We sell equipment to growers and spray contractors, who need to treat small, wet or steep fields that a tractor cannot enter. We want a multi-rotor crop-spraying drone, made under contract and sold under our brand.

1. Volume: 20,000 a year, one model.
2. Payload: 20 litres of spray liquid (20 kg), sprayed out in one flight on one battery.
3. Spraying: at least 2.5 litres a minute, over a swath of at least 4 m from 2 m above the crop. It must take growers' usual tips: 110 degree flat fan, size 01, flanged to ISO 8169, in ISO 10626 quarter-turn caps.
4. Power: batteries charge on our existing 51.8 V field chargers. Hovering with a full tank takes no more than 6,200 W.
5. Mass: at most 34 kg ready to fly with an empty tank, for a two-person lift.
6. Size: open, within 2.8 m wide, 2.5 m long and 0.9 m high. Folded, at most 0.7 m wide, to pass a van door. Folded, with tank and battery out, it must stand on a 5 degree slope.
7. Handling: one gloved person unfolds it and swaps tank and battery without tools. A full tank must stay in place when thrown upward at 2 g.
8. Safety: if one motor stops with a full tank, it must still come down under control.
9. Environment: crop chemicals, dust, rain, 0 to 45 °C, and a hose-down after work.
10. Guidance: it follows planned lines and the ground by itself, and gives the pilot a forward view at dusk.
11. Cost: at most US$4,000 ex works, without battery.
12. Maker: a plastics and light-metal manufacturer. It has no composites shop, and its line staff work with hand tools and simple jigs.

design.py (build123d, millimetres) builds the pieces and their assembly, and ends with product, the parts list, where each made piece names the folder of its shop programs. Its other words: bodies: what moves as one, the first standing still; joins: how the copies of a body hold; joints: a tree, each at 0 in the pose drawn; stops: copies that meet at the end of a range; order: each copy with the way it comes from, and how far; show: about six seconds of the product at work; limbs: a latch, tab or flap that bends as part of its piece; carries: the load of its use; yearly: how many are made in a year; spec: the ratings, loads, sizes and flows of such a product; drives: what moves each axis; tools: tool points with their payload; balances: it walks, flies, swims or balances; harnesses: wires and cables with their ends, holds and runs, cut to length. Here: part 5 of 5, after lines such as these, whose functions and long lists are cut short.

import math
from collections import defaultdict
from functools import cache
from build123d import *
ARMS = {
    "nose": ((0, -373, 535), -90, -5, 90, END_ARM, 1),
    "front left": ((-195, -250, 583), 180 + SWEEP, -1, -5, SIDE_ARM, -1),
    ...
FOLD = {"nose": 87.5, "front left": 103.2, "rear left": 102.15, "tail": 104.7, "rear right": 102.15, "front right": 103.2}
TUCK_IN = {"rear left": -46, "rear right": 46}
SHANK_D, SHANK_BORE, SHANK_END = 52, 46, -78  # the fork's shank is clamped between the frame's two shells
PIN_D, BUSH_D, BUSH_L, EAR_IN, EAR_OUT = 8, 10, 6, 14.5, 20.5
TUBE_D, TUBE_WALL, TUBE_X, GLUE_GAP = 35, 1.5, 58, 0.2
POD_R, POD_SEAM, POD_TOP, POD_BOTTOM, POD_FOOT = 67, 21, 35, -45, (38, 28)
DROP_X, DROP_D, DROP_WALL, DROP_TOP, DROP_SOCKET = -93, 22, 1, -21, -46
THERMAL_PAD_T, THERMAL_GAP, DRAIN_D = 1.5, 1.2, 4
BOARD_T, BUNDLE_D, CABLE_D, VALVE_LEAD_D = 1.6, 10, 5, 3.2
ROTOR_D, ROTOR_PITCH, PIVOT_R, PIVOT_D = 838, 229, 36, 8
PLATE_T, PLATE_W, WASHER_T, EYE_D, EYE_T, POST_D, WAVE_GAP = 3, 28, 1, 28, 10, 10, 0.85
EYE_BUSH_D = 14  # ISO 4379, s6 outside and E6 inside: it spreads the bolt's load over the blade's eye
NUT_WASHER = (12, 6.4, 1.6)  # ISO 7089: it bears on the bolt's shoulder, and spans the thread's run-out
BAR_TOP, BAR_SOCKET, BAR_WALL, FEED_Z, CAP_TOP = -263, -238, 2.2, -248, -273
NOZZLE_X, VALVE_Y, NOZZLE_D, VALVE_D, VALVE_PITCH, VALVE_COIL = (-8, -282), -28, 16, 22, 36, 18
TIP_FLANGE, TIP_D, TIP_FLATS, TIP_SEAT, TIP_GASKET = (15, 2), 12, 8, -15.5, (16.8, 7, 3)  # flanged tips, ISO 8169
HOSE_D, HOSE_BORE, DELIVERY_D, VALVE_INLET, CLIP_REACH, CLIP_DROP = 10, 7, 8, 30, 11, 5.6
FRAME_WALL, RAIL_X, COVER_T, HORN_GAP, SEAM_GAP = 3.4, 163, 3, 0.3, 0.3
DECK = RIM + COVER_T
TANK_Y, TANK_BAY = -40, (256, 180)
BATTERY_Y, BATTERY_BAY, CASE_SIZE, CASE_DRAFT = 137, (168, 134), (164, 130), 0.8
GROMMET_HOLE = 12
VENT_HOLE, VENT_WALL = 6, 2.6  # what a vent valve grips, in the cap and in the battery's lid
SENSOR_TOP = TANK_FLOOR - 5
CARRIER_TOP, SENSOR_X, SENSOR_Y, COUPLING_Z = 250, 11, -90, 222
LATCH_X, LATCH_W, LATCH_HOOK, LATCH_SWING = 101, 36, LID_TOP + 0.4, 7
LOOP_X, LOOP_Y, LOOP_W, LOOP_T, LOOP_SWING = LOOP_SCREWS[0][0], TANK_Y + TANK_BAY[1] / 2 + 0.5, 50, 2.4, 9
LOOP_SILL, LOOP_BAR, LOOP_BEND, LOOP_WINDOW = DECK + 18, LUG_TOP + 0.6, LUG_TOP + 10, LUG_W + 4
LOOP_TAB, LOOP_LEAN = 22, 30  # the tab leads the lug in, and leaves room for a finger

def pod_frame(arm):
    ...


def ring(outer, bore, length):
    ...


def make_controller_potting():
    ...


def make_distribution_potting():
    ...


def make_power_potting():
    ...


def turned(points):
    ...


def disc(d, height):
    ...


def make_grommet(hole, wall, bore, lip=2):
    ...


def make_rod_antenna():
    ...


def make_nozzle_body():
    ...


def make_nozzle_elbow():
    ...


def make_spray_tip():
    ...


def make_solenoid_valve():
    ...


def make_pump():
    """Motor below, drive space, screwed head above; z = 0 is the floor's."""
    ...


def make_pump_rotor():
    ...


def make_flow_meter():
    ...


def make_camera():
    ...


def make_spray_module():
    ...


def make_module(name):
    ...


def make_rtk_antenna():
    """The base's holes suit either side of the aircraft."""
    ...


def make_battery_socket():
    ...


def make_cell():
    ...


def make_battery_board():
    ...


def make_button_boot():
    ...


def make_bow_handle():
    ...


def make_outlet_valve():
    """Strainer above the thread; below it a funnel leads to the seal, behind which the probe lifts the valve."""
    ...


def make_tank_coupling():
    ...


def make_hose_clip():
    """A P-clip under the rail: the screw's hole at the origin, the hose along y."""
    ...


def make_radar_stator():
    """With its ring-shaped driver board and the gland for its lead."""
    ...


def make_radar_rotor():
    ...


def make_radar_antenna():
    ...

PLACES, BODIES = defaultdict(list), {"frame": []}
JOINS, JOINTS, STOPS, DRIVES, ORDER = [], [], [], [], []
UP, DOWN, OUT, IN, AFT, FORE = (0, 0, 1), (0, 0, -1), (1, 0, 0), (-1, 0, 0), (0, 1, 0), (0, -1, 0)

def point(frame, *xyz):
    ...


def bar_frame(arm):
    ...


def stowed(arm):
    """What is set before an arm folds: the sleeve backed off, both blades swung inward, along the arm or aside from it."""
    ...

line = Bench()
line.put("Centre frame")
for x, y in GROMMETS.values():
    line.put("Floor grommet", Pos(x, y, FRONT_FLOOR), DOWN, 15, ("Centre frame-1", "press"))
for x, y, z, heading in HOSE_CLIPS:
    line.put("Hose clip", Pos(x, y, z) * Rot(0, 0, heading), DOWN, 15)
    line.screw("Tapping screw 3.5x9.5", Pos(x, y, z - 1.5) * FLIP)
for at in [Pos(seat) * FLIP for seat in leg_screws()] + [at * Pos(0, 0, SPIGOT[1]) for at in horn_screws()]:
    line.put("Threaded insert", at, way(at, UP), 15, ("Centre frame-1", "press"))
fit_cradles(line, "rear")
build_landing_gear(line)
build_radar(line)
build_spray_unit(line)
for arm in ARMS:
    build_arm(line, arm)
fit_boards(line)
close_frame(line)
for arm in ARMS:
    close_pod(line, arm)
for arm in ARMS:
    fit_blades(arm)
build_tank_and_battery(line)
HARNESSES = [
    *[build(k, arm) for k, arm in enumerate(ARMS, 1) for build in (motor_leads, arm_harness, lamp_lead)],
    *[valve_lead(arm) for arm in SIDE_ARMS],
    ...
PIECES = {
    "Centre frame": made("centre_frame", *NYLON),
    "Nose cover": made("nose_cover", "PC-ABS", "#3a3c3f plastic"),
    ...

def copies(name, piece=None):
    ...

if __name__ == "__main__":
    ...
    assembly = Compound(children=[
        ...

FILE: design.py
        *copies("Washer M6", ring(*NUT_WASHER)),  # Washer M6
        *copies("Thrust washer", ring(26, PIVOT_D + 0.2, WASHER_T)),  # Thrust washer
        *copies("Hinge bush", ring(BUSH_D + 0.04, PIN_D + 0.04, BUSH_L)),  # Hinge bush
        *copies("Blade bush", ring(EYE_BUSH_D + 0.04, PIVOT_D + 0.03, EYE_T)),  # Blade bush
        *copies("Cable bushing", ring(SHANK_BORE + 0.8, BUNDLE_D, 6)),  # Cable bushing
        *copies("Tube bushing", ring(TUBE_D - 2 * TUBE_WALL + 0.8, BUNDLE_D, 6)),  # Tube bushing
        *copies("Floor grommet", make_grommet(GROMMET_HOLE, FRAME_WALL, CABLE_D)),  # Floor grommet
        *copies("Thermal pad", disc(30, THERMAL_PAD_T)),  # Thermal pad
        *copies("Controller potting", make_controller_potting()),  # Controller potting
        *copies("Distribution potting", make_distribution_potting()),  # Distribution potting
        *copies("Power potting", make_power_potting()),  # Power potting
        *copies("Rod antenna", make_rod_antenna()),  # Rod antenna
        *copies("Nozzle body", make_nozzle_body()),  # Nozzle body
        *copies("Nozzle elbow", make_nozzle_elbow()),  # Nozzle elbow
        *copies("Spray tip", make_spray_tip()),  # Spray tip
        *copies("Tip gasket", ring(*TIP_GASKET)),  # Tip gasket
        *copies("Solenoid valve", make_solenoid_valve()),  # Solenoid valve
        *copies("Pump", make_pump()),  # Pump
        *copies("Pump rotor", make_pump_rotor()),  # Pump rotor
        *copies("Flow meter", make_flow_meter()),  # Flow meter
        *copies("Camera", make_camera()),  # Camera
        *copies("Headlamp", turned([(0, 0), (8.95, 0), (8.95, 11, 2), (0, 12.5)])),  # Headlamp
        *copies("Spray module", make_spray_module()),  # Spray module
        *copies("Avionics module", make_module("Avionics module")),  # Avionics module
        *copies("Radio module", make_module("Radio module")),  # Radio module
        *copies("RTK antenna", make_rtk_antenna()),  # RTK antenna
        *copies("Battery socket", make_battery_socket()),  # Battery socket
        *copies("Cell", make_cell()),  # Cell
        *copies("Battery board", make_battery_board()),  # Battery board
        *copies("Bow handle", make_bow_handle()),  # Bow handle
        *copies("Button boot", make_button_boot()),  # Button boot
        *copies("Outlet valve", make_outlet_valve()),  # Outlet valve
        *copies("Tank coupling", make_tank_coupling()),  # Tank coupling
        *copies("Level sensor", turned([(0, -9), (4, -9), (4, 0), (8, 0), (8, SENSOR_TOP - CARRIER_TOP), (0, SENSOR_TOP - CARRIER_TOP)])),  # Level sensor
        *copies("Vent valve", turned([(1, -2.5), (2.5, -2.5), (3.7, 0), (3.1, 0), (3.1, VENT_WALL), (9, VENT_WALL), (8, 5), (1, 5.5)])),  # Vent valve
        *copies("Hose clip", make_hose_clip()),  # Hose clip
        *copies("Radar stator", make_radar_stator()),  # Radar stator
        *copies("Radar rotor", make_radar_rotor()),  # Radar rotor
        *copies("Radar antenna", make_radar_antenna()),  # Radar antenna
        *copies("Cap screw M3x8"),  # Cap screw M3x8
        *copies("Cap screw M3x35"),  # Cap screw M3x35
        *copies("Cap screw M4x12"),  # Cap screw M4x12
        *copies("Cap screw M5x16"),  # Cap screw M5x16
        *copies("Cap screw M5x35"),  # Cap screw M5x35
        *copies("Button screw M3x6"),  # Button screw M3x6
        *copies("Button screw M3x8"),  # Button screw M3x8
        *copies("Button screw M4x10"),  # Button screw M4x10
        *copies("Button screw M4x16"),  # Button screw M4x16
        *copies("Button screw M4x20"),  # Button screw M4x20
        *copies("Button screw M4x30"),  # Button screw M4x30
        *copies("Cap screw M4x45"),  # Cap screw M4x45
        *copies("Cap screw M4x55"),  # Cap screw M4x55
        *copies("Button screw M5x12"),  # Button screw M5x12
        *copies("Tapping screw 2.9x9.5"),  # Tapping screw 2.9x9.5
        *copies("Tapping screw 3.5x9.5"),  # Tapping screw 3.5x9.5
        *copies("Tapping screw 3.5x13"),  # Tapping screw 3.5x13
        *copies("Tapping screw 3.5x22"),  # Tapping screw 3.5x22
        *copies("Locknut M3"),  # Locknut M3
        *copies("Locknut M4"),  # Locknut M4
        *copies("Locknut M5"),  # Locknut M5
        *copies("Locknut M6"),  # Locknut M6
        *copies("Thin nut M6"),  # Thin nut M6
        *copies("Thin nut M8"),  # Thin nut M8
    ])

RUNNING = {**{f"{arm} rotor": 1080 * ARMS[arm][5] for arm in ARMS}, **{f"pump {k}": 1080 for k in (1, 2, 3, 4)}, "radar": 720}
product = {
    "name": "Six-rotor crop spraying drone",
    "yearly": 20000,
    "pieces": PIECES,
    "bodies": BODIES,
    "joins": JOINS,
    "joints": JOINTS,
    "stops": STOPS,
    "limbs": [{"name": "latch", "of": "Deck cover-1", "box": [[LATCH_X - 8, BATTERY_Y - LATCH_W, DECK + 0.5], [LATCH_X + 5, BATTERY_Y + LATCH_W, LATCH_HOOK + 19]],
               "at": [LATCH_X + 1.6, BATTERY_Y, DECK], "axis": AFT, "range": [0, LATCH_SWING]},
              {"name": "tank latch", "of": "Tank latch-1", "box": [[-LOOP_W, LOOP_Y - 1, LOOP_SILL + 0.5], [LOOP_W, LOOP_Y + LOOP_TAB, LOOP_BEND + LOOP_TAB]],
               "at": [LOOP_X, LOOP_Y + LOOP_T / 2, LOOP_SILL], "axis": IN, "range": [0, LOOP_SWING]}],
    "drives": DRIVES,
    "tools": [{"on": "Tank-1", "at": [0, TANK_Y, 520], "payload_kg": 20}],
    "balances": True,
    "carries": [{"on": ["Tank-1"], "newtons": 200}],
    "harnesses": HARNESSES,
    "order": ORDER,
    "show": [{"move": RUNNING, "light": True, "seconds": 3, "steady": True},
             {"move": {name: RUNNING.get(name, 0) + value for arm in ARMS for name, value in stowed(arm).items()}, "seconds": 1.5},
             {"move": {f"{arm} fold": FOLD[arm] for arm in ("rear left", "rear right", "nose", "tail")}, "seconds": 1.5},
             {"move": {f"{arm} fold": FOLD[arm] for arm in ("front left", "front right")}, "seconds": 1.5},
             {"move": {f"{arm} rotor": RUNNING[f"{arm} rotor"] + stowed(arm)[f"{arm} rotor"] + turn for arm, turn in TUCK_IN.items()}, "seconds": 0.5}],
    "spec": {"grams": 27500, "volts": 51.8, "watts": 6200,
             "loads": [{"on": "Motor mount-2", "newtons": 132, "way": UP, "at": point(pod_frame("front left"), 0, 0, POD_TOP)},  # a rotor's full thrust
                       {"on": "Tank latch-1", "newtons": 430, "way": UP, "at": [LOOP_X, LOOP_Y + LOOP_T / 2, LOOP_BAR]}],  # the full tank, thrown up at 2 g
             "flows": [{"of": "water", "bar": 0.05, "in": [0, TANK_Y, 500], "out": [0, TANK_Y - 22, COUPLING_Z], "bore": 7},
                       {"of": "water", "bar": 4, "in": point(bar_frame("front left"), DROP_X, VALVE_Y, BAR_TOP + VALVE_INLET - 2),
                        "out": point(bar_frame("front left"), NOZZLE_X[1], 0, CAP_TOP - 18), "bore": 0.7}]},
}
